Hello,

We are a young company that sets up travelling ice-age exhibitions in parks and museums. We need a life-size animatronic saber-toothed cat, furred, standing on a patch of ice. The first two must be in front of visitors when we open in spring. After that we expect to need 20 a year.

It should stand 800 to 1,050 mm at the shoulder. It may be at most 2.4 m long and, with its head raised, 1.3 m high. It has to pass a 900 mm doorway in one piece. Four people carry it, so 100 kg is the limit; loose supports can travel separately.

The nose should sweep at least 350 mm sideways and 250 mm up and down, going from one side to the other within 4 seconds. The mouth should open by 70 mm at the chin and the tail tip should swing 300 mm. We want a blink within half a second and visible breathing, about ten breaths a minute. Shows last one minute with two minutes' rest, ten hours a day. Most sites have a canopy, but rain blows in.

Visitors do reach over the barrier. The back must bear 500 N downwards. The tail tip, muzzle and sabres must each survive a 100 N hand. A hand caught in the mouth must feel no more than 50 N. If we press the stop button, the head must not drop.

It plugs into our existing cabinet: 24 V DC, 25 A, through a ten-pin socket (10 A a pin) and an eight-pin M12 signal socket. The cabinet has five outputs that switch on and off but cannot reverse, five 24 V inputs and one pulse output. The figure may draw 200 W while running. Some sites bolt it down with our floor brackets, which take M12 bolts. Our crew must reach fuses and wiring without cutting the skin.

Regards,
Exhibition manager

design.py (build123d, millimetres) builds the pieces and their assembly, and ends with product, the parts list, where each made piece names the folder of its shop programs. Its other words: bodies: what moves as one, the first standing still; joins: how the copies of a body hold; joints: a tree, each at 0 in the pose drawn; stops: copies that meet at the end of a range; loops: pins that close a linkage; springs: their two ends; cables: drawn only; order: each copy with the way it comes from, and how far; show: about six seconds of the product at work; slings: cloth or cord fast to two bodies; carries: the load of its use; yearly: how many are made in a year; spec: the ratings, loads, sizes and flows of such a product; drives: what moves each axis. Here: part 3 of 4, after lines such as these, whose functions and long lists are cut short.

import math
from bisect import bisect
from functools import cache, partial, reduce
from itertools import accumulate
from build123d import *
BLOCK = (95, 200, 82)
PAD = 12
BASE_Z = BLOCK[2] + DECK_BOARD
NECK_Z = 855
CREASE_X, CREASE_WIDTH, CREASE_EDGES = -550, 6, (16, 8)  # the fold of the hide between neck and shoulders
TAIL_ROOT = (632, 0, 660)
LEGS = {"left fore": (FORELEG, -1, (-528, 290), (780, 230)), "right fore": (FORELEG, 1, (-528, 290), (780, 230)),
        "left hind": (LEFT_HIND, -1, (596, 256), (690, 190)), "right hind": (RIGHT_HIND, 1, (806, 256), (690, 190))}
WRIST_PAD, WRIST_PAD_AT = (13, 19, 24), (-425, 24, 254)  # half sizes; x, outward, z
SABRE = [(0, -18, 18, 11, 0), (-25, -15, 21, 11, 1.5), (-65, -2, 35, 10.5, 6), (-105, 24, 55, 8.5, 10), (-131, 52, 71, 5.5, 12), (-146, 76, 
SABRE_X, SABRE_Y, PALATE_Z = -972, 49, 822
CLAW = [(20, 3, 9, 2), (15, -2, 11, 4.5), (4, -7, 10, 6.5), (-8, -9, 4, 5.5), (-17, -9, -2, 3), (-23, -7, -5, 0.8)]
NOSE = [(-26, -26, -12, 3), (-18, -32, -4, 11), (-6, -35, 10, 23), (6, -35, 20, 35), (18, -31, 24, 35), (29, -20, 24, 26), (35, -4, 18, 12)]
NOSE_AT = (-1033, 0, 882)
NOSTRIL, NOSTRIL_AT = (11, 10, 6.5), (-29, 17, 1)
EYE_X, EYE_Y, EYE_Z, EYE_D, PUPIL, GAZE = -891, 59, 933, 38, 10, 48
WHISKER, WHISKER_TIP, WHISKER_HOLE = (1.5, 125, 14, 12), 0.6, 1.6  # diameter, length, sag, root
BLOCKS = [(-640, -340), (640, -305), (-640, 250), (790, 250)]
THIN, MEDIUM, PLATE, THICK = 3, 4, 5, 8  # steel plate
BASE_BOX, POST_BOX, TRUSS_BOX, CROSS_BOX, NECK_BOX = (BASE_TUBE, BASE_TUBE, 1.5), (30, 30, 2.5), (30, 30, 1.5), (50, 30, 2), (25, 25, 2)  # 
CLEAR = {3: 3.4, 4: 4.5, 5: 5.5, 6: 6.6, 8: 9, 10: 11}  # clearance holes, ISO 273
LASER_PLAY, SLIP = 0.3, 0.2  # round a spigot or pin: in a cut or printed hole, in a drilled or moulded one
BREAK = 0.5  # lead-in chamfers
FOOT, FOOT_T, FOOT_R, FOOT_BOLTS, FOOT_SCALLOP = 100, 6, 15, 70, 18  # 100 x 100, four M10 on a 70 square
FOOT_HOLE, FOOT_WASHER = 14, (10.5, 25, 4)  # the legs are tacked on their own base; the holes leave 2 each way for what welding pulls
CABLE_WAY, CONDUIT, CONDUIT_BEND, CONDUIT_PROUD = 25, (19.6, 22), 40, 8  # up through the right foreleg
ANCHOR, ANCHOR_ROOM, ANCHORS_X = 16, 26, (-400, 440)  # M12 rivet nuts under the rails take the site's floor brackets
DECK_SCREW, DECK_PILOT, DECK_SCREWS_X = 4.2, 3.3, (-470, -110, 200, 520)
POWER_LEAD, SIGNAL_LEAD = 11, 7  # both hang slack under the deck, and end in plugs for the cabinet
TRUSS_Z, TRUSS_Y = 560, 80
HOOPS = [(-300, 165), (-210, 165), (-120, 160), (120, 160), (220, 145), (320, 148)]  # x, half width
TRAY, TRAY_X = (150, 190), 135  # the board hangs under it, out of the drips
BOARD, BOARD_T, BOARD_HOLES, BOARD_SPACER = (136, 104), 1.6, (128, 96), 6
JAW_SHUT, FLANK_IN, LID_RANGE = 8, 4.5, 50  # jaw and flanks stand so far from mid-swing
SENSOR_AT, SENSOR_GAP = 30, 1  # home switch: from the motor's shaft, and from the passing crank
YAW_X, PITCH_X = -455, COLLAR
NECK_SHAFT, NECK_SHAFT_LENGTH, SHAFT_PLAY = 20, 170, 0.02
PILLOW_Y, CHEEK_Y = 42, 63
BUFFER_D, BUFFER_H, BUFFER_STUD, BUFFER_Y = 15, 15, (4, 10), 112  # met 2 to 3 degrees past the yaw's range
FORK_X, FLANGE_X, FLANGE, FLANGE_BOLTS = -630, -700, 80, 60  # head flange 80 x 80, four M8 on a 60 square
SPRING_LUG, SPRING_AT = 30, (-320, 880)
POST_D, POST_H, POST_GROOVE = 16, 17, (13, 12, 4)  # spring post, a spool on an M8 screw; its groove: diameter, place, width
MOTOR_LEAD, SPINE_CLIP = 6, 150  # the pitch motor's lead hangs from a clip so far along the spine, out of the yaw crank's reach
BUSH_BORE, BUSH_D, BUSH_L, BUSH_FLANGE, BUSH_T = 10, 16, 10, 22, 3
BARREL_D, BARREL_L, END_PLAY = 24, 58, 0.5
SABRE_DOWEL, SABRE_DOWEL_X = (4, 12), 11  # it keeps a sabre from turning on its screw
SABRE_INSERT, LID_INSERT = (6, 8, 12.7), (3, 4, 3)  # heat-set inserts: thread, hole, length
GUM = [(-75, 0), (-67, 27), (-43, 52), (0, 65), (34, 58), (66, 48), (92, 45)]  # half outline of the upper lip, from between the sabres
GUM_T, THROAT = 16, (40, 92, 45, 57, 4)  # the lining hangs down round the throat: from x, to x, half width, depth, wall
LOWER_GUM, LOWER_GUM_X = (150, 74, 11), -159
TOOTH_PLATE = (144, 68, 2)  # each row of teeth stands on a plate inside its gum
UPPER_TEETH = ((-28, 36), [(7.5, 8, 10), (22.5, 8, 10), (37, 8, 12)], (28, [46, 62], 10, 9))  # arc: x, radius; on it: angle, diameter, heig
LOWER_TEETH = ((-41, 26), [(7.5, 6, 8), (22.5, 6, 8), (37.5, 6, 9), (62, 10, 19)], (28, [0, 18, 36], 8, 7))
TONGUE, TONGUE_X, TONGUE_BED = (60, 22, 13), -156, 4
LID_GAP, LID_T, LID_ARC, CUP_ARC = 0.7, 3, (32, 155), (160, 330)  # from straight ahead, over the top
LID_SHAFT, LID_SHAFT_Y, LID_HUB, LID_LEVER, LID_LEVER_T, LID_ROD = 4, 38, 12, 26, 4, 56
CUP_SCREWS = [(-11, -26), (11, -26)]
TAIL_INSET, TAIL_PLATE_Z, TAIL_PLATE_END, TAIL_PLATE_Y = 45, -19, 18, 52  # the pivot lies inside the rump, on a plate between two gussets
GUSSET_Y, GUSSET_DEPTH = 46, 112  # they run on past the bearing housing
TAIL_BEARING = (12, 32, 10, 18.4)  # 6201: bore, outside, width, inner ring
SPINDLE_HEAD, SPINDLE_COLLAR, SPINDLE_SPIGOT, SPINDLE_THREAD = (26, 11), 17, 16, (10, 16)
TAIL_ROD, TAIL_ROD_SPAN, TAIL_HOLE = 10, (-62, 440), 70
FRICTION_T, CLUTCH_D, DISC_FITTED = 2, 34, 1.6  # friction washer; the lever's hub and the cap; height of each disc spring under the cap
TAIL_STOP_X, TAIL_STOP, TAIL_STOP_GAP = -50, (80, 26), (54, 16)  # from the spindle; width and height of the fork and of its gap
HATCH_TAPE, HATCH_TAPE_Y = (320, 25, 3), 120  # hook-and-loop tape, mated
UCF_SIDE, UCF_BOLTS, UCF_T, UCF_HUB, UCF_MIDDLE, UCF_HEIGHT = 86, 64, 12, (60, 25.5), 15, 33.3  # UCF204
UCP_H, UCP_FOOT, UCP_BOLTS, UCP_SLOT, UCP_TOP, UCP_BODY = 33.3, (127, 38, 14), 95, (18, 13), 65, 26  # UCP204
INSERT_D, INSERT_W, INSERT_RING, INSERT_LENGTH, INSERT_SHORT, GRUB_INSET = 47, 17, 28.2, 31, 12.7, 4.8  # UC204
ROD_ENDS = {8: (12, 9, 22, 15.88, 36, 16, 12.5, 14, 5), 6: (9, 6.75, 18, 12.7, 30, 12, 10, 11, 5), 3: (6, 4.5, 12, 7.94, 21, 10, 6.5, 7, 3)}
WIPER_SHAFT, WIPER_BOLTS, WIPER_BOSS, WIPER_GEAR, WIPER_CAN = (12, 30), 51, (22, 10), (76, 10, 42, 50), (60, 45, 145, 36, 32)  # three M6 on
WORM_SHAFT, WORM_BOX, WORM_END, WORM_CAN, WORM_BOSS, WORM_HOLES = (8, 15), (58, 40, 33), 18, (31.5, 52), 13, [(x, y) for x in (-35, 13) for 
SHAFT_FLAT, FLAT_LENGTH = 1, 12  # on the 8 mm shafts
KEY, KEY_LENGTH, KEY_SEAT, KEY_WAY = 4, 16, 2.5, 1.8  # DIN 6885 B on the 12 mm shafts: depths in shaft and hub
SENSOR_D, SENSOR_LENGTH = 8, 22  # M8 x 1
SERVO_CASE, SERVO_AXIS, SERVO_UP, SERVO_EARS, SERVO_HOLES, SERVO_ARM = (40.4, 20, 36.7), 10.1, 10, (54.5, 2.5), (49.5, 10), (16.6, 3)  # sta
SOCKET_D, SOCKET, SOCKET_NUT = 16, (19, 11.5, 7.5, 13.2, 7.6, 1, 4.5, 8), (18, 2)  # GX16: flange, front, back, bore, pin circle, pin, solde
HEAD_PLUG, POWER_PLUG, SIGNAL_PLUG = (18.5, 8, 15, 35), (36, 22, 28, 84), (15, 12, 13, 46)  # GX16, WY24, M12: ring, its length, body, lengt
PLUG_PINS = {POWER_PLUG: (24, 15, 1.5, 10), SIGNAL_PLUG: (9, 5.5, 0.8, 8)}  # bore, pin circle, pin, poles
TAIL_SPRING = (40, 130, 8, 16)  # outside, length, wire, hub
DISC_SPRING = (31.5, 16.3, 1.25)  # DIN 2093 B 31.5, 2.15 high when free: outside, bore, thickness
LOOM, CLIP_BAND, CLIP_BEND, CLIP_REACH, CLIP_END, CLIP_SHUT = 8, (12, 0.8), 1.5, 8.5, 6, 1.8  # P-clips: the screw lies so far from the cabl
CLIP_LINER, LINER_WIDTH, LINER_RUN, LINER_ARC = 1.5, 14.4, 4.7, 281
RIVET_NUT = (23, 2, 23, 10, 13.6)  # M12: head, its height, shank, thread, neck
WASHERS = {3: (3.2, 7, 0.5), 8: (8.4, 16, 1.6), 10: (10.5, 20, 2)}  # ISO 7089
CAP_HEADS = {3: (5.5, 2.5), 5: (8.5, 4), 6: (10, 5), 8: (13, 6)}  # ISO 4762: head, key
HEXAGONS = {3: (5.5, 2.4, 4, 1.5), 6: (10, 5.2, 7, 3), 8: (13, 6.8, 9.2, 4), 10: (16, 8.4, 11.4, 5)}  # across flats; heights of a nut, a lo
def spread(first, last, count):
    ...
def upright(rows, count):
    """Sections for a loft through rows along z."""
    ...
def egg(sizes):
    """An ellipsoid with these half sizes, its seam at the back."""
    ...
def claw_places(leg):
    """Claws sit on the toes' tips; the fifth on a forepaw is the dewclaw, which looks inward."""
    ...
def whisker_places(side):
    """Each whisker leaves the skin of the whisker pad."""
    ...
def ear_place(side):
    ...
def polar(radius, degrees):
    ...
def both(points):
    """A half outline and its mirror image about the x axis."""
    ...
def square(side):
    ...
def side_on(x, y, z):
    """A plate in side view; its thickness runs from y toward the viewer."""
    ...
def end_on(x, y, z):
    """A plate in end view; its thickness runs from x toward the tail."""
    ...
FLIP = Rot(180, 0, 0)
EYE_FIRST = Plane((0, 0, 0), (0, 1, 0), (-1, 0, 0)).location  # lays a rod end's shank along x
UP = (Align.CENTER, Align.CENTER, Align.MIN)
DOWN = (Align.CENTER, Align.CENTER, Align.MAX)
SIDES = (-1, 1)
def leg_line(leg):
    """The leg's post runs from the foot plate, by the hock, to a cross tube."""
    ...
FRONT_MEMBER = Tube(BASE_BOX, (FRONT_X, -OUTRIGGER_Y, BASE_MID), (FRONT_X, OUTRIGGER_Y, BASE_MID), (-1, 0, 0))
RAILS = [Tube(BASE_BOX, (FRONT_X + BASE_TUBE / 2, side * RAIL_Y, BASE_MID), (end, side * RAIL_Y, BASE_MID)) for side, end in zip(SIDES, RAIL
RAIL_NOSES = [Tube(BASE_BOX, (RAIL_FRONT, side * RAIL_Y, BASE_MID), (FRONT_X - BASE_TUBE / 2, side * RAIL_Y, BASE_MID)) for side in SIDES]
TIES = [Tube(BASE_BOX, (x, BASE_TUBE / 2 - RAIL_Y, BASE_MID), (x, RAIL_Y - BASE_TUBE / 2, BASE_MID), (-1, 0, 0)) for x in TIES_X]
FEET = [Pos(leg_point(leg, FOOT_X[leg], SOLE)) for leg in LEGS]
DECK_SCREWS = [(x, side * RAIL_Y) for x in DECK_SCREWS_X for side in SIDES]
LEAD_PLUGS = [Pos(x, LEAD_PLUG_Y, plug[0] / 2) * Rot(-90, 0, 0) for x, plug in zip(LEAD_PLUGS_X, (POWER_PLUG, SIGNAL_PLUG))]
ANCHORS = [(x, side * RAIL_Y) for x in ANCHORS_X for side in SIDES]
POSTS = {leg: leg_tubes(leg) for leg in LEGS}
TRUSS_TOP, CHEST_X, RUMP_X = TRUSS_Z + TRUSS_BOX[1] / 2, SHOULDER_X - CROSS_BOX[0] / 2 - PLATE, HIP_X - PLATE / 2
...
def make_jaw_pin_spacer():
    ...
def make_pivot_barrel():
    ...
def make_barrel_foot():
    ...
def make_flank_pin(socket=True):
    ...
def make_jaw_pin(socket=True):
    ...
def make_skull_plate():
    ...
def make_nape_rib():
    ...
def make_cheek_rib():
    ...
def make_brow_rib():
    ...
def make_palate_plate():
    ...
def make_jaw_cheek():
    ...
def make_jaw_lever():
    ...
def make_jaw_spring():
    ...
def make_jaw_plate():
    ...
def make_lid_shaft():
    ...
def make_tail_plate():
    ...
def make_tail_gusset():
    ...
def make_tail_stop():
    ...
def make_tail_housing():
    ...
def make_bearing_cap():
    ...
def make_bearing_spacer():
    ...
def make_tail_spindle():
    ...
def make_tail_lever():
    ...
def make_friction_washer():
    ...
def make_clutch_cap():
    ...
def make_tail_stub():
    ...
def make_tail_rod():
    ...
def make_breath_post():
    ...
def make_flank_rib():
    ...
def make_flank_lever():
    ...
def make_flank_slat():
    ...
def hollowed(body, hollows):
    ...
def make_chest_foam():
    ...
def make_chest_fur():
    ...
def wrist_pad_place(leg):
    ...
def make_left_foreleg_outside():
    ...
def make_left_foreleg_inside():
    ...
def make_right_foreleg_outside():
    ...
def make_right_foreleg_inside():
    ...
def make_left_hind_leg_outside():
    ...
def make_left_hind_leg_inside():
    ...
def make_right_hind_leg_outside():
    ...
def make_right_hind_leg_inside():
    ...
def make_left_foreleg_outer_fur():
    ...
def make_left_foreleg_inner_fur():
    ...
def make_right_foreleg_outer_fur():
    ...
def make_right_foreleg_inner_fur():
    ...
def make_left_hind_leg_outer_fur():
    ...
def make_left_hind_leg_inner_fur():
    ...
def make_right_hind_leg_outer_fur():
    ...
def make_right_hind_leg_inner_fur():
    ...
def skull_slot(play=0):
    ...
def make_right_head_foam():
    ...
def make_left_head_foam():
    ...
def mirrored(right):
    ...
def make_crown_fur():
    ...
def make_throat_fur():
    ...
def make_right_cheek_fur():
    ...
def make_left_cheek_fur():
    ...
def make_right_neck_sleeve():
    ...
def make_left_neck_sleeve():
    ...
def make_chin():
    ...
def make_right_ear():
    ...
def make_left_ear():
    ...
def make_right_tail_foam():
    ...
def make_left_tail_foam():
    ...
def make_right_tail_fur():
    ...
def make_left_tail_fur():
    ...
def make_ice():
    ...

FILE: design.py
# ---- Claws, nose, mouth and eyes ----
@cache
def make_claw():
    with BuildPart() as claw:
        loft(upright(CLAW, 9))
    return claw.part


def make_wrist_pad():
    with BuildPart() as pad:
        add(egg(WRIST_PAD))
    return pad.part


@cache
def nose_body():
    return loft(upright(NOSE, 12))


def make_nose():
    x, y, z = NOSTRIL_AT
    return hollowed(nose_body(), [Pos(-Vector(NOSE_AT)) * skull_slot(LASER_PLAY), *(Pos(x, side * y, z) * Rot(side * 20, 0, 0) * egg(NOSTRIL) for side in SIDES)])


@cache
def make_right_sabre():
    with BuildPart() as sabre:
        loft(upright(SABRE, 14))
        Cylinder(SABRE_INSERT[1] / 2, SABRE_INSERT[2] + 2, align=DOWN, mode=Mode.SUBTRACT)
        with Locations((SABRE_DOWEL_X, 0)):
            Cylinder((SABRE_DOWEL[0] + SLIP) / 2, SABRE_DOWEL[1] - THIN, align=DOWN, mode=Mode.SUBTRACT)
    return sabre.part


def make_left_sabre():
    return mirrored(make_right_sabre())


def lip_outline():
    with BuildSketch() as shape:
        with BuildLine():
            lip = Spline(*both(GUM[::-1]))
            Line(lip @ 1, lip @ 0)
        make_face()
    return shape.sketch

def tooth_spots(row):
    """Each tooth of a row: spot, diameter, height."""
    (middle, radius), front, (y, cheek, d, height) = row
    return [*((Vector(middle, 0) + polar(radius, 180 + side * angle), size, high) for angle, size, high in front for side in SIDES), *((Vector(x, side * y), d, height) for x in cheek for side in SIDES)]


def teeth(row, root, play=0.0):
    """A row of teeth on its plate; their roots run through the gum. With play: its seat."""
    length, width, thickness = TOOTH_PLATE
    with BuildPart() as piece:
        with BuildSketch():
            RectangleRounded(length + play, width + play, width / 2 - 3)
        extrude(amount=thickness)
        for spot, d, height in tooth_spots(row):
            with Locations(Pos(spot)):
                add(turned([(0, 0), ((d + play) / 2, 0), ((d + play) / 2, root + 0.3 * height), (0.36 * d, root + 0.7 * height), (0.1 * d, root + height), (0, root + height)]))
    return piece.part


UPPER_ROW = Pos(GUM[0][0] + 5 + TOOTH_PLATE[0] / 2, 0, 0) * FLIP
LOWER_ROW = Pos(0, 0, THIN)


def make_upper_teeth():
    return teeth(UPPER_TEETH, GUM_T)


def make_lower_teeth():
    return teeth(LOWER_TEETH, LOWER_GUM[2] - THIN)


def make_mouth_lining():
    front, rear, half, depth, wall = THROAT
    with BuildPart() as lining:
        extrude(lip_outline(), -GUM_T)
        with BuildSketch(Plane.XY.offset(-GUM_T)):
            Polygon(*both([(front, half - 1), (rear, half - 1)]))
            Polygon(*both([(front, half - 1 - wall), (rear - wall, half - 1 - wall)]), mode=Mode.SUBTRACT)
        extrude(amount=GUM_T - depth)
        with BuildSketch():
            with Locations(*((0.8, side * (SABRE_Y + 0.4)) for side in SIDES)):
                Ellipse(SABRE[0][2] + 1.6, SABRE[0][3] + 1.2)
        extrude(amount=-GUM_T, mode=Mode.SUBTRACT)
        add(UPPER_ROW * teeth(UPPER_TEETH, GUM_T, SLIP), mode=Mode.SUBTRACT)
    return lining.part


def make_lower_gum():
    length, width, height = LOWER_GUM
    with BuildPart() as gum:
        with BuildSketch():
            RectangleRounded(length, width, width / 2 - 3)
        extrude(amount=height)
        fillet(gum.edges().group_by(Axis.Z)[-1], 3)
        with BuildSketch(Plane.XY.offset(height)):
            with Locations((TONGUE_X - LOWER_GUM_X, 0)):
                Ellipse(TONGUE[0] + SLIP, TONGUE[1] + SLIP)
        extrude(amount=-TONGUE_BED, mode=Mode.SUBTRACT)
        with BuildSketch():
            RectangleRounded(TOOTH_PLATE[0] + SLIP, TOOTH_PLATE[1] + SLIP, TOOTH_PLATE[1] / 2 - 3)
            Polygon(*both([(x, (PIVOT_SPAN + SLIP) / 2) for x in (0, length)]))
        extrude(amount=THIN, mode=Mode.SUBTRACT)
        add(LOWER_ROW * teeth(LOWER_TEETH, height - THIN, SLIP), mode=Mode.SUBTRACT)
    return gum.part


def make_tongue():
    length, width, height = TONGUE
    with BuildPart() as tongue:
        for share in (polar(1, angle) for angle in spread(0, 75, 6)):
            with BuildSketch(Plane.XY.offset(height * share.Y)):
                Ellipse(length * share.X, width * share.X)
        loft()
    return tongue.part


def lune(inner, outer, arc):
    """A piece of a hollow ball between two planes through y."""
    with BuildPart() as shell:
        with BuildSketch(Plane.XY.rotated((0, arc[0], 0))):
            Circle(outer)
            Circle(inner, mode=Mode.SUBTRACT)
            Rectangle(outer, 2 * outer, align=(Align.MIN, Align.CENTER), mode=Mode.SUBTRACT)
        revolve(axis=Axis.Y, revolution_arc=arc[1] - arc[0])
    return shell.part


def eyelid(side, lever):
    inner, start = EYE_D / 2 + LID_GAP, side_on(0, side * (LID_HUB_Y - EYE_Y), 0) * Rot(90 + side * 90, 0, 0)
    with BuildPart() as lid:
        add(lune(inner, inner + LID_T, LID_ARC))
        with Locations(start):
            Cylinder(LID_HUB / 2, EYE_Y - LID_HUB_Y - inner, align=UP)
            Cylinder((LID_SHAFT + LASER_PLAY) / 2, EYE_Y, align=UP, mode=Mode.SUBTRACT)
        if lever:
            pin = polar(LID_LEVER, 90 - LID_RANGE / 2)
            with BuildSketch(Plane(start)):
                add(arm(pin, 2 * LID_SHAFT))
                Circle((LID_SHAFT + LASER_PLAY) / 2, mode=Mode.SUBTRACT)
                add(holes(3 + LASER_PLAY, [pin]), mode=Mode.SUBTRACT)
            extrude(amount=LID_LEVER_T)
        with Locations(side_on(0, side * inner, 0)):
            Cylinder(LID_SHAFT + LID_GAP, LID_HUB, mode=Mode.SUBTRACT)
        with Locations(EYES[side > 0].inverse() * LID_SCREWS[side > 0] * Pos(0, 0, (LID_HUB - LID_SHAFT) / 2)):
            CounterBoreHole(3.2 / 2, LID_INSERT[1] / 2, LID_INSERT[2], LID_HUB / 2)
    return lid.part


def make_left_eyelid():
    return eyelid(-1, True)


def make_right_eyelid():
    return eyelid(1, False)


@cache
def make_right_eye_cup():
    """It holds the eye, forms the lower lid, and bears the lids' shaft."""
    inner, outer, seat = EYE_D / 2 + 0.05, EYE_D / 2 + 2 * LID_GAP + LID_T, Plane(side_on(0, THIN / 2 - EYE_Y, 0))
    with BuildPart() as cup:
        add(lune(inner - 1, outer, CUP_ARC))
        with Locations(side_on(0, EYE_D / 2, 0)):
            add(turned(ring(0, 2 * LID_SHAFT, EYE_D / 2 - outer + 0.6, EYE_D / 2 - inner - 0.1)))  # the outer corner of the eye
        with BuildSketch(seat):
            add(outline([(-8, 7), (8, 7), (CUP_SCREWS[1][0] + 7, CUP_SCREWS[1][1] - 5), (CUP_SCREWS[0][0] - 7, CUP_SCREWS[0][1] - 5)], 3))
            add(holes(CLEAR[3], CUP_SCREWS), mode=Mode.SUBTRACT)
        extrude(amount=-THIN)
        with BuildSketch(seat):
            with Locations((0, -6)):
                SlotCenterToCenter(12, LID_HUB, rotation=90)
        extrude(amount=THIN / 2 - EYE_Y + 6)
        with Locations(side_on(0, LID_HUB_Y - LID_GAP - EYE_Y, 0)):
            Cylinder(LID_HUB / 2 + 1.5, EYE_Y - LID_HUB_Y, align=DOWN, mode=Mode.SUBTRACT)
        Sphere(inner, rotation=(0, sum(CUP_ARC) / 2 + 90, 0), mode=Mode.SUBTRACT)
        with Locations(seat):
            Hole((LID_SHAFT + LASER_PLAY) / 2, LID_HUB_Y)
    return cup.part


def make_left_eye_cup():
    return mirrored(make_right_eye_cup())


# ---- Bought parts ----
def shank(d, length):
    return [(0, -length), (d / 2, -length, min(0.12 * d, 0.6)), (d / 2, 0)]


def keyed(profile, key, top, depth):
    with BuildPart() as screw:
        add(turned(profile))
        with BuildSketch(Plane.XY.offset(top)):
            RegularPolygon(key / 2, 6, major_radius=False)
        extrude(amount=-depth, mode=Mode.SUBTRACT)
    return screw.part


def make_cap_screw(d, length):
    head, key = CAP_HEADS[d]
    return keyed([*shank(d, length), (head / 2, 0), (head / 2, d, 0.1 * d), (0, d)], key, d, 0.55 * d)


def make_button_screw(length):
    return keyed([*shank(4, length), (3.8, 0), (3.8, 0.4), (3, 1.5), (1.7, 2.2), (0, 2.2)], 2.5, 2.2, 1.3)


def make_clutch_screw():
    return keyed([*shank(6, 12), (5.25, 0), (5.25, 0.6), (4.2, 2.2), (2.6, 3.3), (0, 3.3)], 4, 3.3, 2)


def make_set_screw(d, length):
    return keyed([*shank(d, length), (0, 0)], d / 2, 0, 0.39 * length)


def make_tapping_screw():
    return keyed([(0, -19), (0.4, -19), (DECK_SCREW / 2, -15.6), (DECK_SCREW / 2, 0), (4, 0), (4, 2), (2.6, 3.5), (0, 3.5)], 3, 3.5, 2)


def make_stud(d, length):
    return turned([*shank(d, length), (0, 0)])


def hexagon(flats, height, bore=0):
    with BuildPart() as nut:
        with BuildSketch():
            RegularPolygon(flats / 2, 6, major_radius=False)
        extrude(amount=height)
        add(turned([(bore / 2, 0), (0.58 * flats, 0, 0.07 * flats), (0.58 * flats, height, 0.07 * flats), (bore / 2, height)]), mode=Mode.INTERSECT)
    return nut.part


def make_hexagon_bolt(length):
    with BuildPart() as bolt:
        add(hexagon(HEXAGONS[10][0], 6.4))
        add(make_stud(10, length))
    return bolt.part


def make_lock_nut(d):
    flats, height, top, _ = HEXAGONS[d]
    with BuildPart() as nut:
        add(hexagon(flats, height, d))
        add(turned([(d / 2, height), (0.47 * flats, height), (0.4 * flats, top), (d / 2, top)]))
    return nut.part


def make_thin_nut(d):
    return hexagon(HEXAGONS[d][0], HEXAGONS[d][3], d)


def make_washer(d):
    bore, outer, thickness = WASHERS[d]
    return turned(ring(bore, outer, 0, thickness))


def make_foot_washer():
    bore, outer, thickness = FOOT_WASHER
    return turned(ring(bore, outer, 0, thickness))


def make_hatch_tape():
    with BuildPart() as tape:
        Box(*HATCH_TAPE, align=DOWN)
    return tape.part


def make_tail_spring():
    (d, length, wire, hub), bore = TAIL_SPRING, (TAIL_ROD + 0.1) / 2
    with BuildPart() as spring:
        add(turned([(bore, 0), (d / 2, 0, BREAK), (d / 2, length, BREAK), (bore, length), (bore, length - hub), (d / 2 - wire, length - hub), (d / 2 - wire, hub), (bore, hub)]))
        with Locations(*(Pos(0, 0, z) * Rot(0, -90, 0) for z in TAIL_SPRING_HUBS)):
            Cylinder(6 / 2, d, align=UP, mode=Mode.SUBTRACT)
    return spring.part


def make_disc_spring():
    """As fitted; it stands on its outer edge."""
    outer, bore, thickness = DISC_SPRING
    return turned([(outer / 2, 0), (outer / 2, thickness), (bore / 2, DISC_FITTED), (bore / 2, DISC_FITTED - thickness)])


def make_dowel():
    return turned(ring(0, SABRE_DOWEL[0], 0, SABRE_DOWEL[1], 0.4))


def make_key():
    with BuildPart() as key:
        Box(KEY_LENGTH, KEY, KEY, align=UP)
        chamfer(key.edges().filter_by(Axis.X), 0.2)
    return key.part


def make_rivet_nut():
    head, high, length, thread, neck = RIVET_NUT
    return turned([(6, -length), (ANCHOR / 2, -length, 0.4), (ANCHOR / 2, 0), (head / 2, 0), (head / 2, high), (neck / 2, high), (neck / 2, thread - length), (6, thread - length)])


def make_threaded_insert(d, outer, length):
    return turned(ring(d, outer, -length, 0))


def make_board_spacer():
    return turned(ring(3.2, 6, 0, BOARD_SPACER))


def make_flange_unit_housing():
    with BuildPart() as housing:
        with BuildSketch():
            RectangleRounded(UCF_SIDE, UCF_SIDE, (UCF_SIDE - UCF_BOLTS) / 2)
        extrude(amount=UCF_T)
        fillet(housing.edges().group_by(Axis.Z)[-1], 1.5)
        with Locations((0, 0, UCF_T)):
            Cone(UCF_HUB[0] / 2 - 0.5, 0.46 * UCF_HUB[0], UCF_HUB[1] - UCF_T, align=UP)
        with Locations(side_on(0, 0, (UCF_T + UCF_HUB[1]) / 2 + 1)):  # grease nipple
            Cylinder(3.5, UCF_HUB[0] / 2 + 4, align=UP)
            Cylinder(2.2, UCF_HUB[0] / 2 + 8, align=UP)
        with Locations((0, 0, UCF_MIDDLE)):
            Sphere(INSERT_D / 2 + 0.05, mode=Mode.SUBTRACT)
        Box(INSERT_D + 0.1, INSERT_W + 0.6, UCF_MIDDLE, align=UP, mode=Mode.SUBTRACT)  # the insert goes in here, turned on edge
        Cylinder(0.42 * UCF_SIDE, 0.7 * UCF_T, mode=Mode.SUBTRACT)
        with GridLocations(UCF_BOLTS, UCF_BOLTS, 2, 2):
            Hole(6)
    return housing.part


def make_pillow_block_housing():
    hub, (length, width, foot) = UCP_TOP - UCP_H, UCP_FOOT
    with BuildPart() as housing:
        with BuildSketch():
            RectangleRounded(length, width, 0.3 * width)
        extrude(amount=foot)
        fillet(housing.edges().group_by(Axis.Z)[-1], 2)
        with BuildSketch(Plane.XZ):
            with Locations((0, UCP_H)):
                Circle(hub)
            Polygon((-1.12 * hub, foot / 2), (1.12 * hub, foot / 2), (hub, UCP_H), (-hub, UCP_H))
        extrude(amount=UCP_BODY / 2, both=True)
        with Locations(Pos(0, 0, UCP_H) * Rot(0, 40, 0)):  # grease nipple
            Cylinder(3.5, hub + 3, align=UP)
            Cylinder(2.2, hub + 7, align=UP)
        with Locations((0, 0, UCP_H)):
            Sphere(INSERT_D / 2 + 0.2, mode=Mode.SUBTRACT)
        with Locations((0, UCP_BODY / 2, UCP_H)):
            Box(INSERT_W + 0.6, UCP_BODY, INSERT_D + 0.4, mode=Mode.SUBTRACT)  # the insert goes in here, turned on edge
        Box(1.7 * hub, width - 14, 0.6 * foot, mode=Mode.SUBTRACT)
        with BuildSketch():
            with GridLocations(UCP_BOLTS, 0, 2, 1):
                SlotOverall(*UCP_SLOT)
        extrude(amount=foot, mode=Mode.SUBTRACT)
    return housing.part


def make_insert_outer_ring():
    with BuildPart() as outer:
        Sphere(INSERT_D / 2)
        Cylinder(INSERT_D, INSERT_W, mode=Mode.INTERSECT)
        Hole(INSERT_RING / 2 + 0.05)
        with Locations(*((0, 0, side * INSERT_W / 2) for side in SIDES)):
            Cylinder(0.2 * INSERT_RING + 0.3 * INSERT_D, 2.4, mode=Mode.SUBTRACT)  # the seals lie a little deep
    return outer.part


def make_insert_inner_ring():
    with BuildPart() as inner:
        add(turned(ring(NECK_SHAFT, INSERT_RING, -INSERT_SHORT, INSERT_LENGTH - INSERT_SHORT, BREAK)))
        with Locations(*GRUBS):
            Cylinder(6 / 2, NECK_SHAFT / 2, mode=Mode.SUBTRACT)
    return inner.part


def make_bearing_outer_ring():
    _, outside, width, middle = TAIL_BEARING
    return turned(ring(middle + 0.1, outside, 0, width, 0.3))


def make_bearing_inner_ring():
    bore, _, width, middle = TAIL_BEARING
    return turned(ring(bore, middle, 0, width))


def make_bush():
    return turned([(BUSH_BORE / 2, BUSH_T - BUSH_L, 0.4), (BUSH_D / 2, BUSH_T - BUSH_L, 0.4), (BUSH_D / 2, 0), (BUSH_FLANGE / 2, 0), (BUSH_FLANGE / 2, BUSH_T, 0.4), (BUSH_BORE / 2, BUSH_T, 0.4)])


def make_rod_end(d):
    _, width, eye, ball, reach, thread, neck, flats, hexagon_length = ROD_ENDS[d]
    with BuildPart() as body:
        Cylinder(eye / 2, width, rotation=(90, 0, 0))
        fillet(body.edges().filter_by(GeomType.CIRCLE), 0.15 * width)
        with BuildSketch(Plane.XY.offset(-reach)):
            RegularPolygon(flats / 2, 6, major_radius=False)
        extrude(amount=hexagon_length)
        with Locations((0, 0, -reach)):
            Cylinder(neck / 2, reach - (ball + eye) / 4, align=UP)
            Cylinder(d / 2, thread, align=UP, mode=Mode.SUBTRACT)
        with Locations(*(side_on(0, side * width / 2, 0) for side in SIDES)):
            Cylinder(0.35 * ball + 0.15 * eye, 0.1 * width, mode=Mode.SUBTRACT)
        Sphere(ball / 2 + 0.03, mode=Mode.SUBTRACT)
    return body.part


def make_rod_end_ball(d):
    width, _, _, ball, *_ = ROD_ENDS[d]
    with BuildPart() as piece:
        Sphere(ball / 2)
        Box(ball, width, ball, mode=Mode.INTERSECT)
        Cylinder(d / 2, width, rotation=(90, 0, 0), mode=Mode.SUBTRACT)
    return piece.part


def make_wiper_motor():
    (gear, top, low, cover), (can, near, far, offset, depth) = WIPER_GEAR, WIPER_CAN
    with BuildPart() as motor:
        add(turned([(0, WIPER_BOSS[1]), (WIPER_BOSS[0] / 2, WIPER_BOSS[1], 1), (WIPER_BOSS[0] / 2, -top), (gear / 2, -top, 2), (gear / 2, -low), (gear / 2 - 3, -low), (gear / 2 - 3, -cover, 2), (0, -cover)]))
        with Locations(*WIPER_HOLES):
            Cylinder(6, top, align=DOWN)
            Hole(6 / 2, top + 2)
        with Locations(Pos(0, offset, -depth) * Rot(0, 90, 0)):
            add(turned([(0, -30), (8, -30, 1), (12, -15), (12, near - 15), (can / 2, near), (can / 2, far, 6), (10, far), (10, far + 6, 2), (0, far + 6)]))
        with Locations(WIPER_PLUG):
            Box(22, 14, 12, align=DOWN)  # socket of motor and park switch
        with Locations((0, 0, WIPER_BOSS[1])):
            Hole(WIPER_SHAFT[0] / 2 + 0.05, WIPER_BOSS[1] + low)
    return motor.part


def make_wiper_shaft():
    with BuildPart() as shaft:
        add(turned(ring(0, WIPER_SHAFT[0] - SHAFT_PLAY, 0.1 - WIPER_GEAR[2], WIPER_SHAFT[1], 0.4)))
        with Locations(KEY_PLACE):
            Box(KEY_LENGTH, KEY, KEY, align=UP, mode=Mode.SUBTRACT)
    return shaft.part


def make_worm_gearbox():
    length, width, height = WORM_BOX
    with BuildPart() as gearbox:
        with BuildSketch():
            with Locations((WORM_END - length / 2, 0)):
                RectangleRounded(length, width, 3)
        extrude(amount=-height)
        with BuildSketch(Plane.XY.offset(-2)):  # the joint under the cover plate
            with Locations((WORM_END - length / 2, 0)):
                RectangleRounded(length, width, 3)
                RectangleRounded(length - 0.8, width - 0.8, 2.6, mode=Mode.SUBTRACT)
        extrude(amount=-0.4, mode=Mode.SUBTRACT)
        Cylinder(WORM_BOSS / 2, 1, align=UP)
        Hole(WORM_SHAFT[0] / 2 + 0.05)
        with Locations(*WORM_HOLES):
            Hole(4 / 2, 6)
    return gearbox.part


def make_worm_motor_can():
    can, length = WORM_CAN
    with BuildPart() as motor:
        with Locations(Pos(WORM_END - WORM_BOX[0], 0, -WORM_BOX[2] / 2) * Rot(0, -90, 0)):
            Cylinder(can / 2, length, align=UP)
            fillet(motor.faces().sort_by(Axis.X)[0].edges(), 1.5)
            Cylinder(0.2 * can, length + 2.4, align=UP)
    return motor.part


def make_worm_motor_tags():
    with BuildPart() as tags:
        with Locations(*(tag * Pos(4, 0, 0) for tag in WORM_TAGS)):
            Box(8, 0.5, 2.8)
            Cylinder(0.6, 3, rotation=(90, 0, 0), mode=Mode.SUBTRACT)
    return tags.part


def make_worm_shaft(both_ends=False):
    d, high = WORM_SHAFT
    low = -WORM_BOX[2] - both_ends * high
    with BuildPart() as shaft:
        add(turned(ring(0, d, low, high, 0.4)))
        with Locations(*((d - SHAFT_FLAT, 0, z) for z in (high, low)[:1 + both_ends])):
            Box(d, d, 2 * FLAT_LENGTH, mode=Mode.SUBTRACT)
    return shaft.part


def make_home_switch():
    return turned([(0, 0), (SENSOR_D / 2, 0, 0.4), (SENSOR_D / 2, -SENSOR_LENGTH), (2.5, -SENSOR_LENGTH), (2.5, -SENSOR_LENGTH - 4), (0, -SENSOR_LENGTH - 4)])


def make_servo():
    (length, width, height), middle = SERVO_CASE, SERVO_AXIS - SERVO_CASE[0] / 2
    with BuildPart() as case:
        with BuildSketch(Plane.XY.offset(SERVO_UP)):
            with Locations((middle, 0)):
                RectangleRounded(length, width, 1)
        extrude(amount=-height)
        with BuildSketch():
            with Locations((middle, 0)):
                RectangleRounded(SERVO_EARS[0], width, 1.6)
            add(holes(4.4, SERVO_SPOTS), mode=Mode.SUBTRACT)
        extrude(amount=SERVO_EARS[1])
        Cylinder(6.5, SERVO_UP + 1.6, align=UP)
        with Locations((0, 0, SERVO_UP + 1.6)):
            Hole(3.05, 6)
    return case.part


def make_servo_arm():
    top, thickness = SERVO_ARM
    with BuildPart() as output:
        with BuildSketch(Plane.XY.offset(top)):
            add(arm(Vector(0, LID_LEVER), 8))
            Circle(6)
            add(holes(3, [(0, LID_LEVER)]), mode=Mode.SUBTRACT)
        extrude(amount=-thickness)
        add(turned(ring(0, 6, SERVO_UP - 4.3, top)))
    return output.part


def pin_spots(circle, poles):
    return [Vector(), *(polar(circle / 2, 90 + 360 * (k + 0.5) / (poles - 1)) for k in range(poles - 1))]


def make_socket():
    d, (flange, front, back, bore, circle, pin, cup, poles) = SOCKET_D, SOCKET
    with BuildPart() as socket:
        add(turned([(0, -back), (d / 2, -back), (d / 2, -2.5), (flange / 2, -2.5), (flange / 2, 0), (d / 2, 0), (d / 2, front, 0.4), (bore / 2, front), (bore / 2, 1), (0, 1)]))
        with Locations((0, bore / 2, 1)):
            Box(2.2, 1.2, front, align=UP, mode=Mode.SUBTRACT)  # for the plug's key
        with Locations(*(spot - Vector(0, 0, back + cup) for spot in pin_spots(circle, poles))):
            Cylinder(pin / 2, cup + back + front - 2, align=UP)
    return socket.part


def make_socket_nut():
    with BuildPart() as nut:
        with BuildSketch(Plane.XY.offset(PLATE)):
            RegularPolygon(SOCKET_NUT[0] / 2, 6, major_radius=False)
            Circle(SOCKET_D / 2 + 0.04, mode=Mode.SUBTRACT)
        extrude(amount=SOCKET_NUT[1])
    return nut.part


def plug_shell(plug, bore, depth):
    """A round plug from its cable clamp at z = 0 to its coupling ring."""
    collar, width, body, length = plug
    return turned([(0, 0), (0.38 * body, 0), (body / 2, 0.2 * length), (body / 2, length - width), (collar / 2, length - width, BREAK), (collar / 2, length, BREAK), (bore / 2, length), (bore / 2, length - depth), (0, length - depth)])


HEAD_PLUG_GRIP = SOCKET[1] - PLATE - SOCKET_NUT[1] - BREAK
HEAD_PLUG_PLACE = SOCKET_PLACE * Pos(0, 0, SOCKET[1] - HEAD_PLUG_GRIP + HEAD_PLUG[3]) * FLIP


def make_head_plug():
    return plug_shell(HEAD_PLUG, SOCKET_D, HEAD_PLUG_GRIP)


def make_lead_plug(plug):
    (bore, circle, pin, poles), (_, width, _, length) = PLUG_PINS[plug], plug
    with BuildPart() as piece:
        add(plug_shell(plug, bore, 0.7 * width))
        with Locations(*(spot + Vector(0, 0, length - width) for spot in pin_spots(circle, poles))):
            Cylinder(pin / 2, 0.8 * width, align=UP)
        with Locations((0, bore / 2, length - width)):
            Box(0.1 * bore, 0.1 * bore, 0.9 * width, align=UP)  # key
    return piece.part


def make_clip_band(d):
    (width, band), axis, screw = CLIP_BAND, CLIP_AXIS[d], CLIP_REACH + d / 2
    loop, bend, upper, end = axis - band / 2, CLIP_BEND + band / 2, CLIP_SHUT - band / 2, screw + CLIP_END
    fall = math.degrees(math.asin((axis - upper - bend) / (loop + bend)))
    knee = polar(loop + bend, fall).X
    with BuildPart() as clip:
        with BuildLine(Plane.XZ) as path:
            Line((end, band / 2), (0, band / 2))
            CenterArc((0, axis), loop, -90, -270 - fall)
            CenterArc((knee, upper + bend), bend, 180 - fall, 90 + fall)
            Line((knee, upper), (end, upper))
        with BuildSketch(Plane((end, 0, band / 2), (0, 1, 0), (-1, 0, 0))):
            Rectangle(width, band)
        sweep(path=path.line)
        with Locations((screw, 0)):
            Cylinder(5.3 / 2, width, mode=Mode.SUBTRACT)
        fillet(clip.edges().filter_by(Axis.Z).group_by(Axis.X)[-1], 0.4 * width)
    return clip.part


def make_clip_liner(d):
    width, band = CLIP_BAND
    with BuildPart() as liner:
        with BuildSketch(Plane.YZ) as channel:  # it grips the band's edges
            with Locations((0, CLIP_LINER / 2)):
                Rectangle(LINER_WIDTH, CLIP_LINER + 2 * band)
            with Locations((0, band / 2)):
                Rectangle(width + 0.1, band + 0.1, mode=Mode.SUBTRACT)
            with Locations((0, -0.5)):
                Rectangle(width - 4, 1.2, mode=Mode.SUBTRACT)
        extrude(amount=LINER_RUN * d / LOOM)
        revolve(channel.sketch, axis=Axis((0, 0, CLIP_AXIS[d]), (0, 1, 0)), revolution_arc=LINER_ARC)
        split(bisect_by=Plane.XY)
    return liner.part


def make_conduit():
    foot, top = leg_line("right fore")
    corners = [Vector(foot.X, foot.Y, BASE_Z - CONDUIT_PROUD), foot, top, Vector(CABLE_EXIT) + Vector(0, 0, CONDUIT_PROUD)]
    with BuildPart() as conduit:
        with BuildLine() as path:
            FilletPolyline(*corners, radius=CONDUIT_BEND)
        with BuildSketch(Plane(corners[0])):
            Circle(CONDUIT[1] / 2)
            Circle(CONDUIT[0] / 2, mode=Mode.SUBTRACT)
        sweep(path=path.line)
    return conduit.part


def make_buffer():
    return turned([*shank(*BUFFER_STUD), (BUFFER_D / 2, 0), (BUFFER_D / 2, BUFFER_H, 1), (0, BUFFER_H)])


def make_eye():
    with BuildPart() as eye:
        Sphere(EYE_D / 2)
        with Locations((0, 0, EYE_D / 2)):
            Sphere(PUPIL / 2, mode=Mode.SUBTRACT)
    return eye.part


def make_whisker():
    d, length, sag, root = WHISKER
    with BuildPart() as whisker:
        for x in spread(0, length, 6):
            with BuildSketch(Plane.YZ.offset(x)):
                with Locations((0, -sag * (x / length) ** 2)):
                    Circle((d + (WHISKER_TIP - d) * (x / length) ** 2) / 2)
        loft()
        extrude(whisker.faces().sort_by(Axis.X)[0], root)
    return whisker.part


def make_block():
    with BuildPart() as block:
        Box(*BLOCK, align=UP)
        chamfer(block.edges(), 5)
    return block.part


if __name__ == "__main__":
    block, foot_pad, foot_plate, rail_nose, cross_member, longeron = make_block(), make_foot_pad(), make_foot_plate(), make_rail_nose(), make_cross_member(), make_longeron()
    hub, neck_shaft, cheek, spring_post, neck_crank, small_crank = make_hub(), make_neck_shaft(), make_fork_cheek(), make_spring_post(), make_neck_crank(), make_small_crank()
    barrel_tube, flank_pin, bush, flank_rib, flank_lever, slat, gusset = make_pivot_barrel(), make_flank_pin(), make_bush(), make_flank_rib(), make_flank_lever(), make_flank_slat(), make_tail_gusset()
    flange_unit, pillow_block, outer_ring, inner_ring = make_flange_unit_housing(), make_pillow_block_housing(), make_insert_outer_ring(), make_insert_inner_ring()
    wiper_motor, wiper_shaft, switch = make_wiper_motor(), make_wiper_shaft(), make_home_switch()
    gearbox, motor_can, motor_tags, worm_shaft = make_worm_gearbox(), make_worm_motor_can(), make_worm_motor_tags(), make_worm_shaft()
    rod_end, rod_ball, jam_nut = ({d: make(d) for d in ROD_ENDS} for make in (make_rod_end, make_rod_end_ball, make_thin_nut))
    lock_nut, cap_screw, set_screw, bolt = {d: make_lock_nut(d) for d in HEXAGONS}, cache(make_cap_screw), cache(make_set_screw), cache(make_hexagon_bolt)
    button_screw, tapping_screw, washer, board_spacer, whisker, eye = cache(make_button_screw), make_tapping_screw(), cache(make_washer), make_board_spacer(), make_whisker(), make_eye()
    foot_washer, barrel_foot, hatch_tape = make_foot_washer(), make_barrel_foot(), make_hatch_tape()

    assembly = Compound(children=[
        *[Pos(x, y, 0) * block for x, y in BLOCKS],  # Block
        Pos(0, 0, BLOCK[2]) * make_deck(),  # Deck-1
        FRONT_MEMBER.place * make_front_member(),  # Front member-1
        RAILS[0].place * make_left_rail(),  # Left rail-1
        RAILS[1].place * make_right_rail(),  # Right rail-1
        *[tube.place * rail_nose for tube in RAIL_NOSES],  # Rail nose
        *[tube.place * cross_member for tube in TIES],  # Cross member
        *[foot * Pos(0, 0, -PAD) * foot_pad for foot in FEET],  # Foot pad
        *[Pos(x, y, BASE_Z) * FLIP * make_rivet_nut() for x, y in ANCHORS],  # Anchor nut
        *[Pos(x, y, BLOCK[2]) * FLIP * tapping_screw for x, y in DECK_SCREWS],  # Deck screw
        CLIPS[POWER_LEAD] * make_clip_band(POWER_LEAD),  # Power lead clip-1
        CLIPS[POWER_LEAD] * make_clip_liner(POWER_LEAD),  # Power clip liner-1
        CLIPS[SIGNAL_LEAD] * make_clip_band(SIGNAL_LEAD),  # Signal lead clip-1
        CLIPS[SIGNAL_LEAD] * make_clip_liner(SIGNAL_LEAD),  # Signal clip liner-1
        CLIPS[MOTOR_LEAD] * make_clip_band(MOTOR_LEAD),  # Motor lead clip-1
        CLIPS[MOTOR_LEAD] * make_clip_liner(MOTOR_LEAD),  # Motor clip liner-1
        *[CLIP_SCREWS[d] * Pos(0, 0, CLIP_SHUT) * tapping_screw for d in (POWER_LEAD, SIGNAL_LEAD, MOTOR_LEAD)],  # Lead clip screw
        LEAD_PLUGS[0] * make_lead_plug(POWER_PLUG),  # Power plug-1
        LEAD_PLUGS[1] * make_lead_plug(SIGNAL_PLUG),  # Signal plug-1
        Pos() * make_ice(),  # Ice-1

        *[foot * foot_plate for foot in FEET],  # Foot plate
        *[foot * Pos(x, y, FOOT_T) * foot_washer for foot in FEET for x, y in square(FOOT_BOLTS)],  # Foot washer
        *[foot * Pos(x, y, FOOT_T + FOOT_WASHER[2]) * bolt(20) for foot in FEET for x, y in square(FOOT_BOLTS)],  # Foot bolt
        POSTS["left fore"][0].place * make_left_fore_post(),  # Left fore post-1
        POSTS["right fore"][0].place * make_right_fore_post(),  # Right fore post-1
        POSTS["left hind"][0].place * make_left_shank(),  # Left shank-1
        POSTS["left hind"][1].place * make_left_thigh(),  # Left thigh-1
        POSTS["right hind"][0].place * make_right_shank(),  # Right shank-1
        POSTS["right hind"][1].place * make_right_thigh(),  # Right thigh-1
        SHOULDER_TUBE.place * make_shoulder_tube(),  # Shoulder tube-1
        HIP_TUBE.place * make_hip_tube(),  # Hip tube-1
        *[tube.place * longeron for tube in LONGERONS],  # Longeron
        end_on(CHEST_X, 0, CHEST_FOOT) * make_chest_bulkhead(),  # Chest bulkhead-1
        end_on(RUMP_X, 0, RUMP_FOOT) * make_rump_bulkhead(),  # Rump bulkhead-1
        SPINE.place * make_spine(),  # Spine-1
        end_on(HOOPS[0][0], 0, TRUSS_Z) * make_withers_hoop(),  # Withers hoop-1
        end_on(HOOPS[1][0], 0, TRUSS_Z) * make_shoulder_hoop(),  # Shoulder hoop-1
        end_on(HOOPS[2][0], 0, TRUSS_Z) * make_chest_hoop(),  # Chest hoop-1
        end_on(HOOPS[3][0], 0, TRUSS_Z) * make_flank_hoop(),  # Flank hoop-1
        end_on(HOOPS[4][0], 0, TRUSS_Z) * make_loin_hoop(),  # Loin hoop-1
        end_on(HOOPS[5][0], 0, TRUSS_Z) * make_hip_hoop(),  # Hip hoop-1
        Pos(TRAY_X, 0, TRUSS_TOP) * make_board_tray(),  # Board tray-1

        BOARD_PLACE * make_junction_board(),  # Junction board-1
        *[BOARD_PLACE * Pos(x, y, -BOARD_SPACER) * board_spacer for x, y in BOARD_SPOTS],  # Board spacer
        *[BOARD_PLACE * Pos(x, y, BOARD_T) * cap_screw(3, 12) for x, y in BOARD_SPOTS],  # Board screw
        Pos() * make_conduit(),  # Conduit-1
        CLIPS[LOOM] * make_clip_band(LOOM),  # Cable clip-1
        CLIPS[LOOM] * make_clip_liner(LOOM),  # Clip liner-1
        CLIP_SCREWS[LOOM] * Pos(0, 0, CLIP_SHUT) * cap_screw(5, 8),  # Clip screw-1

        LOWER_SHELF * make_lower_shelf(),  # Lower shelf-1
        UPPER_SHELF * make_upper_shelf(),  # Upper shelf-1
        SHELF_POST.place * make_shelf_post(),  # Shelf post-1
        *[unit * flange_unit for unit in FLANGE_UNITS],  # Flange unit housing
        *[place * outer_ring for place in INSERTS[:2]],  # Flange unit outer ring
        *[place * inner_ring for place in INSERTS[:2]],  # Flange unit inner ring
        *[unit * Pos(x, y, -PLATE) * FLIP * bolt(30) for unit in FLANGE_UNITS for x, y in square(UCF_BOLTS)],  # Flange unit bolt
        *[unit * Pos(x, y, UCF_T) * lock_nut[10] for unit in FLANGE_UNITS for x, y in square(UCF_BOLTS)],  # Flange unit nut
        *[end_on(CHEST_X, side * BUFFER_Y, YOKE_Z + THICK / 2) * FLIP * make_buffer() for side in SIDES],  # Buffer
        YOKE * make_yoke(),  # Yoke-1
        end_on(CREASE_X, 0, NECK_HOOP_Z) * make_neck_hoop(),  # Neck hoop-1
        *[place * hub for place in HUBS],  # Hub
        *[place * HUB_SCREW * Pos(0, 0, 8) * set_screw(6, 8) for place in HUBS],  # Hub screw
        *[place * neck_shaft for place in (KINGPIN, side_on(PITCH_X, 0, NECK_Z))],  # Neck shaft
        PITCH_PLATE * make_pitch_motor_plate(),  # Pitch motor plate-1
        side_on(SPRING_AT[0], CHEEK_Y + THICK, SPRING_AT[1]) * make_spring_lug(),  # Spring lug-1
        *[place * pillow_block for place in PILLOW_BLOCKS],  # Pillow block housing
        *[place * outer_ring for place in INSERTS[2:]],  # Pillow block outer ring
        *[place * inner_ring for place in INSERTS[2:]],  # Pillow block inner ring
        *[place * grub * Pos(0, 0, 5 - SHAFT_PLAY / 2) * set_screw(6, 5) for place in INSERTS[:2] for grub in GRUBS],  # Flange unit grub screw
        *[place * grub * Pos(0, 0, 5 - SHAFT_PLAY / 2) * set_screw(6, 5) for place in INSERTS[2:] for grub in GRUBS],  # Pillow block grub screw
        *[YOKE * Pos(x, y, THICK + UCP_FOOT[2]) * washer(10) for x, y in PILLOW_BOLTS],  # Pillow block washer
        *[YOKE * Pos(x, y, THICK + UCP_FOOT[2] + WASHERS[10][2]) * bolt(40) for x, y in PILLOW_BOLTS],  # Pillow block bolt
        *[YOKE * Pos(x, y, 0) * FLIP * lock_nut[10] for x, y in PILLOW_BOLTS],  # Pillow block nut
        *[place * cheek for place in CHEEKS],  # Fork cheek
        FORK_TUBE.place * make_fork_tube(),  # Fork tube-1
        NECK_BEAM.place * make_neck_beam(),  # Neck beam-1
        end_on(FLANGE_X, 0, NECK_Z) * make_neck_flange(),  # Neck flange-1
        *[place * spring_post for place in SPRING_POSTS],  # Spring post
        *[place * Pos(0, 0, POST_H) * cap_screw(8, 25) for place in SPRING_POSTS],  # Spring post screw
        Plane(SPRING_ENDS[0], SPRING_WAY.cross(Vector(0, 1, 0)), SPRING_WAY).location * make_neck_spring(),  # Neck spring-1

        *[link.motor * wiper_motor for link in BIG_LINKS],  # Neck motor
        *[link.shaft * wiper_shaft for link in BIG_LINKS],  # Neck motor shaft
        *[link.motor * Pos(x, y, PLATE) * cap_screw(6, 16) for link in BIG_LINKS for x, y, _ in WIPER_HOLES],  # Neck motor screw
        *[link.shaft * KEY_PLACE * make_key() for link in BIG_LINKS],  # Neck key
        *[link.crank * neck_crank for link in BIG_LINKS],  # Neck crank
        *[link.crank * crank_screw(WIPER_SHAFT[0]) * Pos(0, 0, 6) * set_screw(5, 6) for link in BIG_LINKS],  # Neck crank screw
        *[end * EYE_FIRST * rod_end[8] for link in BIG_LINKS for end in link.ends],  # Neck rod end
        *[end * EYE_FIRST * rod_ball[8] for link in BIG_LINKS for end in link.ends],  # Neck rod ball
        *[place * jam_nut[8] for link in BIG_LINKS for place in link.jam_nuts],  # Neck jam nut
        YAW.stud * make_stud(8, YAW.stud_length),  # Yaw push rod-1
        PITCH.stud * make_stud(8, PITCH.stud_length),  # Pitch push rod-1
        *[place * make_neck_pin_spacer() for link in BIG_LINKS for place in link.spacers()],  # Neck pin spacer
        *[place * cap_screw(8, 25) for link in BIG_LINKS for place in link.pins()],  # Neck pin

        JAW.motor * gearbox,  # Jaw gearbox-1
        JAW.motor * motor_can,  # Jaw motor-1
        JAW.motor * motor_tags,  # Jaw motor tags-1
        JAW.shaft * worm_shaft,  # Jaw motor shaft-1
        WAG.motor * gearbox,  # Tail gearbox-1
        WAG.motor * motor_can,  # Tail motor-1
        WAG.motor * motor_tags,  # Tail motor tags-1
        WAG.shaft * worm_shaft,  # Tail motor shaft-1
        FLANKS[0].motor * gearbox,  # Breathing gearbox-1
        FLANKS[0].motor * motor_can,  # Breathing motor-1
        FLANKS[0].motor * motor_tags,  # Breathing motor tags-1
        FLANKS[0].shaft * make_worm_shaft(True),  # Breathing motor shaft-1
        *[motor * Pos(x, y, plate) * button_screw(8) for motor, plate in zip(WORM_MOTORS, (THIN, MEDIUM, THIN)) for x, y in WORM_HOLES],  # Threadlocked motor screw
        *[place * switch for place in SENSORS],  # Home switch
        *[motor * Pos(SENSOR_AT, 0, 0) * FLIP * jam_nut[8] for motor in WORM_MOTORS],  # Home switch nut
        *[link.crank * small_crank for link in SMALL_LINKS],  # Small crank
        *[link.crank * crank_screw(WORM_SHAFT[0]) * Pos(0, 0, 6) * set_screw(4, 6) for link in SMALL_LINKS],  # Small crank screw
        *[end * EYE_FIRST * rod_end[6] for link in SMALL_LINKS for end in link.ends],  # Small rod end
        *[end * EYE_FIRST * rod_ball[6] for link in SMALL_LINKS for end in link.ends],  # Small rod ball
        *[place * jam_nut[6] for link in SMALL_LINKS for place in link.jam_nuts],  # Small jam nut
        *[link.stud * make_stud(6, link.stud_length) for link in (JAW, WAG)],  # Long push rod
        *[link.stud * make_stud(6, link.stud_length) for link in FLANKS],  # Flank push rod
        *[link.spacers()[0] * make_small_pin_spacer() for link in SMALL_LINKS],  # Crank spacer
        *[link.pins()[0] * cap_screw(6, 20) for link in SMALL_LINKS],  # Crank pin
        JAW.spacers()[1] * make_jaw_pin_spacer(),  # Jaw pin spacer-1
        *[link.spacers()[1] * make_small_pin_spacer() for link in SMALL_LINKS[1:]],  # Lever spacer
        LEVER_BOLTS[0][0] * cap_screw(6, 30),  # Jaw lever pin-1
        *[head * cap_screw(6, 25) for head, _ in LEVER_BOLTS[1:]],  # Lever pin
        *[nut * lock_nut[6] for _, nut in LEVER_BOLTS],  # Lever nut

        *[pivot * barrel_tube for pivot in PIVOTS],  # Pivot barrel
        *[place * barrel_foot for place in BARREL_FEET],  # Barrel foot
        *[place * Pos(x, y, -TRUSS_BOX[2]) * FLIP * cap_screw(5, 8) for place in BARREL_FEET for x, y in BARREL_SPOTS],  # Threadlocked barrel screw
        *[pivot * end * Pos(0, 0, BARREL_L / 2) * bush for pivot in PIVOTS for end in (Pos(), FLIP)],  # Pivot bush
        JAW_PIVOT * make_jaw_pin(),  # Jaw pin-1
        *[pivot * flank_pin for pivot in FLANK_PIVOTS],  # Flank pin
        *[place * washer(8) for place in PIVOT_WASHERS],  # Pivot washer
        *[place * Pos(0, 0, WASHERS[8][2]) * lock_nut[8] for place in PIVOT_WASHERS],  # Pivot nut
        BREATH_POST * make_breath_post(),  # Breath post-1
        *[pivot * Pos(0, 0, PIVOT_SPAN / 2) * flank_lever for pivot in FLANK_PIVOTS],  # Flank lever
        *[pivot * Pos(0, 0, -PIVOT_SPAN / 2 - THIN) * flank_rib for pivot in FLANK_PIVOTS],  # Flank rib
        *[pivot * Pos(spot) * slat for pivot in FLANK_PIVOTS for spot in SLAT_SPOTS],  # Flank slat

        end_on(FLANGE_X - PLATE, 0, NECK_Z) * make_skull_flange(),  # Skull flange-1
        *[end_on(FLANGE_X - PLATE, 0, NECK_Z) * Pos(spot) * FLIP * cap_screw(8, 16) for spot in square(FLANGE_BOLTS)],  # Threadlocked skull screw
        SOCKET_PLACE * make_socket(),  # Head socket-1
        SOCKET_PLACE * make_socket_nut(),  # Head socket nut-1
        HEAD_PLUG_PLACE * make_head_plug(),  # Head plug-1
        SKULL_PLATE * make_skull_plate(),  # Skull plate-1
        *[place * make_nape_rib() for place in RIB_PLACES[0]],  # Nape rib
        *[place * make_cheek_rib() for place in RIB_PLACES[1]],  # Cheek rib
        *[place * make_brow_rib() for place in RIB_PLACES[2]],  # Brow rib
        MOUTH * make_palate_plate(),  # Palate plate-1
        MOUTH * make_mouth_lining(),  # Mouth lining-1
        MOUTH * UPPER_ROW * make_upper_teeth(),  # Upper teeth-1
        SABRES[0] * make_left_sabre(),  # Left sabre-1
        SABRES[1] * make_right_sabre(),  # Right sabre-1
        *[place * make_threaded_insert(*SABRE_INSERT) for place in SABRES],  # Sabre insert
        *[place * Pos(SABRE_DOWEL_X, 0, THIN - SABRE_DOWEL[1]) * make_dowel() for place in SABRES],  # Sabre dowel
        *[place * Pos(0, 0, THIN) * cap_screw(6, 12) for place in SABRES],  # Sabre screw
        JAW_PIVOT * Pos(0, 0, JAW_LEVER_Z) * make_jaw_lever(),  # Jaw lever-1
        *[JAW_PIVOT * Pos(0, 0, z) * make_jaw_cheek() for z in (PIVOT_SPAN / 2, -PIVOT_SPAN / 2 - THIN)],  # Jaw cheek
        JAW_STOP_PLACE * Pos(0, 0, THIN) * cap_screw(6, 12),  # Jaw stop-1
        JAW_STOP_PLACE * FLIP * lock_nut[6],  # Jaw stop nut-1
        Plane(JAW_SPRING_ENDS[0], (0, 1, 0), JAW_SPRING_ENDS[1] - JAW_SPRING_ENDS[0]).location * make_jaw_spring(),  # Jaw spring-1
        JAW_TOP * make_jaw_plate(),  # Jaw plate-1
        JAW_TOP * Pos(LOWER_GUM_X, 0, 0) * make_lower_gum(),  # Lower gum-1
        JAW_TOP * Pos(LOWER_GUM_X, 0, 0) * LOWER_ROW * make_lower_teeth(),  # Lower teeth-1
        JAW_TOP * Pos(TONGUE_X, 0, LOWER_GUM[2] - TONGUE_BED) * make_tongue(),  # Tongue-1
        Pos() * make_chin(),  # Chin-1

        EYES[0] * make_left_eye_cup(),  # Left eye cup-1
        EYES[1] * make_right_eye_cup(),  # Right eye cup-1
        *[side_on(EYE_X, -1.5 * THIN, EYE_Z) * Pos(spot) * cap_screw(3, 16) for spot in CUP_SCREWS],  # Eye cup screw
        *[side_on(EYE_X, 1.5 * THIN, EYE_Z) * Pos(spot) * FLIP * lock_nut[3] for spot in CUP_SCREWS],  # Eye cup nut
        *[place * Rot(0, 0, -side * GAZE) * Rot(0, -90, 0) * eye for place, side in zip(EYES, SIDES)],  # Eye
        side_on(EYE_X, 0, EYE_Z) * make_lid_shaft(),  # Lid shaft-1
        EYES[0] * make_left_eyelid(),  # Left eyelid-1
        EYES[1] * make_right_eyelid(),  # Right eyelid-1
        *[place * Pos(0, 0, (LID_HUB - LID_SHAFT) / 2) * make_threaded_insert(*LID_INSERT) for place in LID_SCREWS],  # Eyelid insert
        *[place * Pos(0, 0, 4) * set_screw(3, 4) for place in LID_SCREWS],  # Eyelid screw
        LID.motor * make_servo(),  # Servo-1
        LID.shaft * make_servo_arm(),  # Servo arm-1
        *[LID.motor * Pos(x, y, SERVO_EARS[1]) * washer(3) for x, y in SERVO_SPOTS],  # Servo washer
        *[LID.motor * Pos(x, y, SERVO_EARS[1] + WASHERS[3][2]) * cap_screw(3, 6) for x, y in SERVO_SPOTS],  # Threadlocked servo screw
        *[end * EYE_FIRST * rod_end[3] for end in LID.ends],  # Lid rod end
        *[end * EYE_FIRST * rod_ball[3] for end in LID.ends],  # Lid rod ball
        *[place * jam_nut[3] for place in LID.jam_nuts],  # Lid jam nut
        LID.stud * make_stud(3, LID.stud_length),  # Lid push rod-1
        LID.pins()[0] * cap_screw(3, 10),  # Servo pin-1
        LID.bolt(LID_LEVER_T)[0] * cap_screw(3, 16),  # Lid pin-1
        LID.bolt(LID_LEVER_T)[1] * lock_nut[3],  # Lid nut-1
        Pos() * make_left_head_foam(),  # Left head foam-1
        Pos() * make_right_head_foam(),  # Right head foam-1
        Pos(NOSE_AT) * make_nose(),  # Nose-1
        Pos() * make_crown_fur(),  # Crown fur-1
        Pos() * make_throat_fur(),  # Throat fur-1
        Pos() * make_left_cheek_fur(),  # Left cheek fur-1
        Pos() * make_right_cheek_fur(),  # Right cheek fur-1
        Pos() * make_left_neck_sleeve(),  # Left neck sleeve-1
        Pos() * make_right_neck_sleeve(),  # Right neck sleeve-1
        ear_place(-1) * make_left_ear(),  # Left ear-1
        ear_place(1) * make_right_ear(),  # Right ear-1
        *[place * whisker for side in SIDES for place in whisker_places(side)],  # Whisker

        TAIL_SHELF * make_tail_plate(),  # Tail plate-1
        *[side_on(GUSSET_TOP.X, side * (GUSSET_Y - THIN / 2) + THIN / 2, GUSSET_TOP.Z) * gusset for side in SIDES],  # Tail gusset
        TAIL_PIVOT * end_on(TAIL_STOP_X, 0, TAIL_PLATE_Z) * make_tail_stop(),  # Tail stop-1
        HOUSING * make_tail_housing(),  # Tail housing-1
        HOUSING * make_bearing_cap(),  # Bearing cap-1
        *[HOUSING * Pos(spot.X, spot.Y, THIN) * button_screw(12) for spot in HOUSING_SCREWS],  # Tail housing screw
        *[place * make_bearing_outer_ring() for place in BEARINGS],  # Tail bearing outer ring
        *[place * make_bearing_inner_ring() for place in BEARINGS],  # Tail bearing inner ring
        BEARINGS[0] * Pos(0, 0, TAIL_BEARING[2]) * make_bearing_spacer(),  # Bearing spacer-1
        TAIL_PIVOT * make_tail_spindle(),  # Tail spindle-1
        BEARINGS[0] * FLIP * lock_nut[10],  # Spindle nut-1
        TAIL_PIVOT * Pos(0, 0, FRICTION_Z) * make_friction_washer(),  # Friction washer-1
        TAIL_PIVOT * Pos(0, 0, SPINDLE_HEAD[1]) * make_tail_lever(),  # Tail lever-1
        *[place * make_disc_spring() for place in DISC_SPRINGS],  # Disc spring
        TAIL_PIVOT * Pos(0, 0, CLUTCH_CAP_Z) * make_clutch_cap(),  # Clutch cap-1
        TAIL_PIVOT * Pos(0, 0, CLUTCH_CAP_Z + MEDIUM) * make_clutch_screw(),  # Threadlocked clutch screw-1
        TAIL_PIVOT * Rot(0, 90, 0) * make_tail_stub(),  # Tail stub-1
        TAIL_SPRING_PLACE * make_tail_spring(),  # Tail spring-1
        TAIL_PIVOT * Rot(0, 90, 0) * make_tail_rod(),  # Tail rod-1
        *[place * Pos(0, 0, 8) * set_screw(6, 8) for place in TAIL_SCREWS],  # Tail rod screw
        Pos(TAIL_ROOT) * make_left_tail_foam(),  # Left tail foam-1
        Pos(TAIL_ROOT) * make_right_tail_foam(),  # Right tail foam-1
        Pos(TAIL_ROOT) * make_left_tail_fur(),  # Left tail fur-1
        Pos(TAIL_ROOT) * make_right_tail_fur(),  # Right tail fur-1

        Pos() * make_left_foreleg_outside(),  # Left foreleg outside-1
        Pos() * make_left_foreleg_inside(),  # Left foreleg inside-1
        Pos() * make_right_foreleg_outside(),  # Right foreleg outside-1
        Pos() * make_right_foreleg_inside(),  # Right foreleg inside-1
        Pos() * make_left_hind_leg_outside(),  # Left hind leg outside-1
        Pos() * make_left_hind_leg_inside(),  # Left hind leg inside-1
        Pos() * make_right_hind_leg_outside(),  # Right hind leg outside-1
        Pos() * make_right_hind_leg_inside(),  # Right hind leg inside-1
        Pos() * make_left_foreleg_outer_fur(),  # Left foreleg outer fur-1
        Pos() * make_left_foreleg_inner_fur(),  # Left foreleg inner fur-1
        Pos() * make_right_foreleg_outer_fur(),  # Right foreleg outer fur-1
        Pos() * make_right_foreleg_inner_fur(),  # Right foreleg inner fur-1
        Pos() * make_left_hind_leg_outer_fur(),  # Left hind leg outer fur-1
        Pos() * make_left_hind_leg_inner_fur(),  # Left hind leg inner fur-1
        Pos() * make_right_hind_leg_outer_fur(),  # Right hind leg outer fur-1
        Pos() * make_right_hind_leg_inner_fur(),  # Right hind leg inner fur-1
        *[place * make_claw() for leg in LEGS for place in claw_places(leg)],  # Claw
        *[wrist_pad_place(leg) * make_wrist_pad() for leg in LEGS if "fore" in leg],  # Wrist pad
        Pos() * make_chest_foam(),  # Chest foam-1
        Pos() * make_chest_fur(),  # Chest fur-1
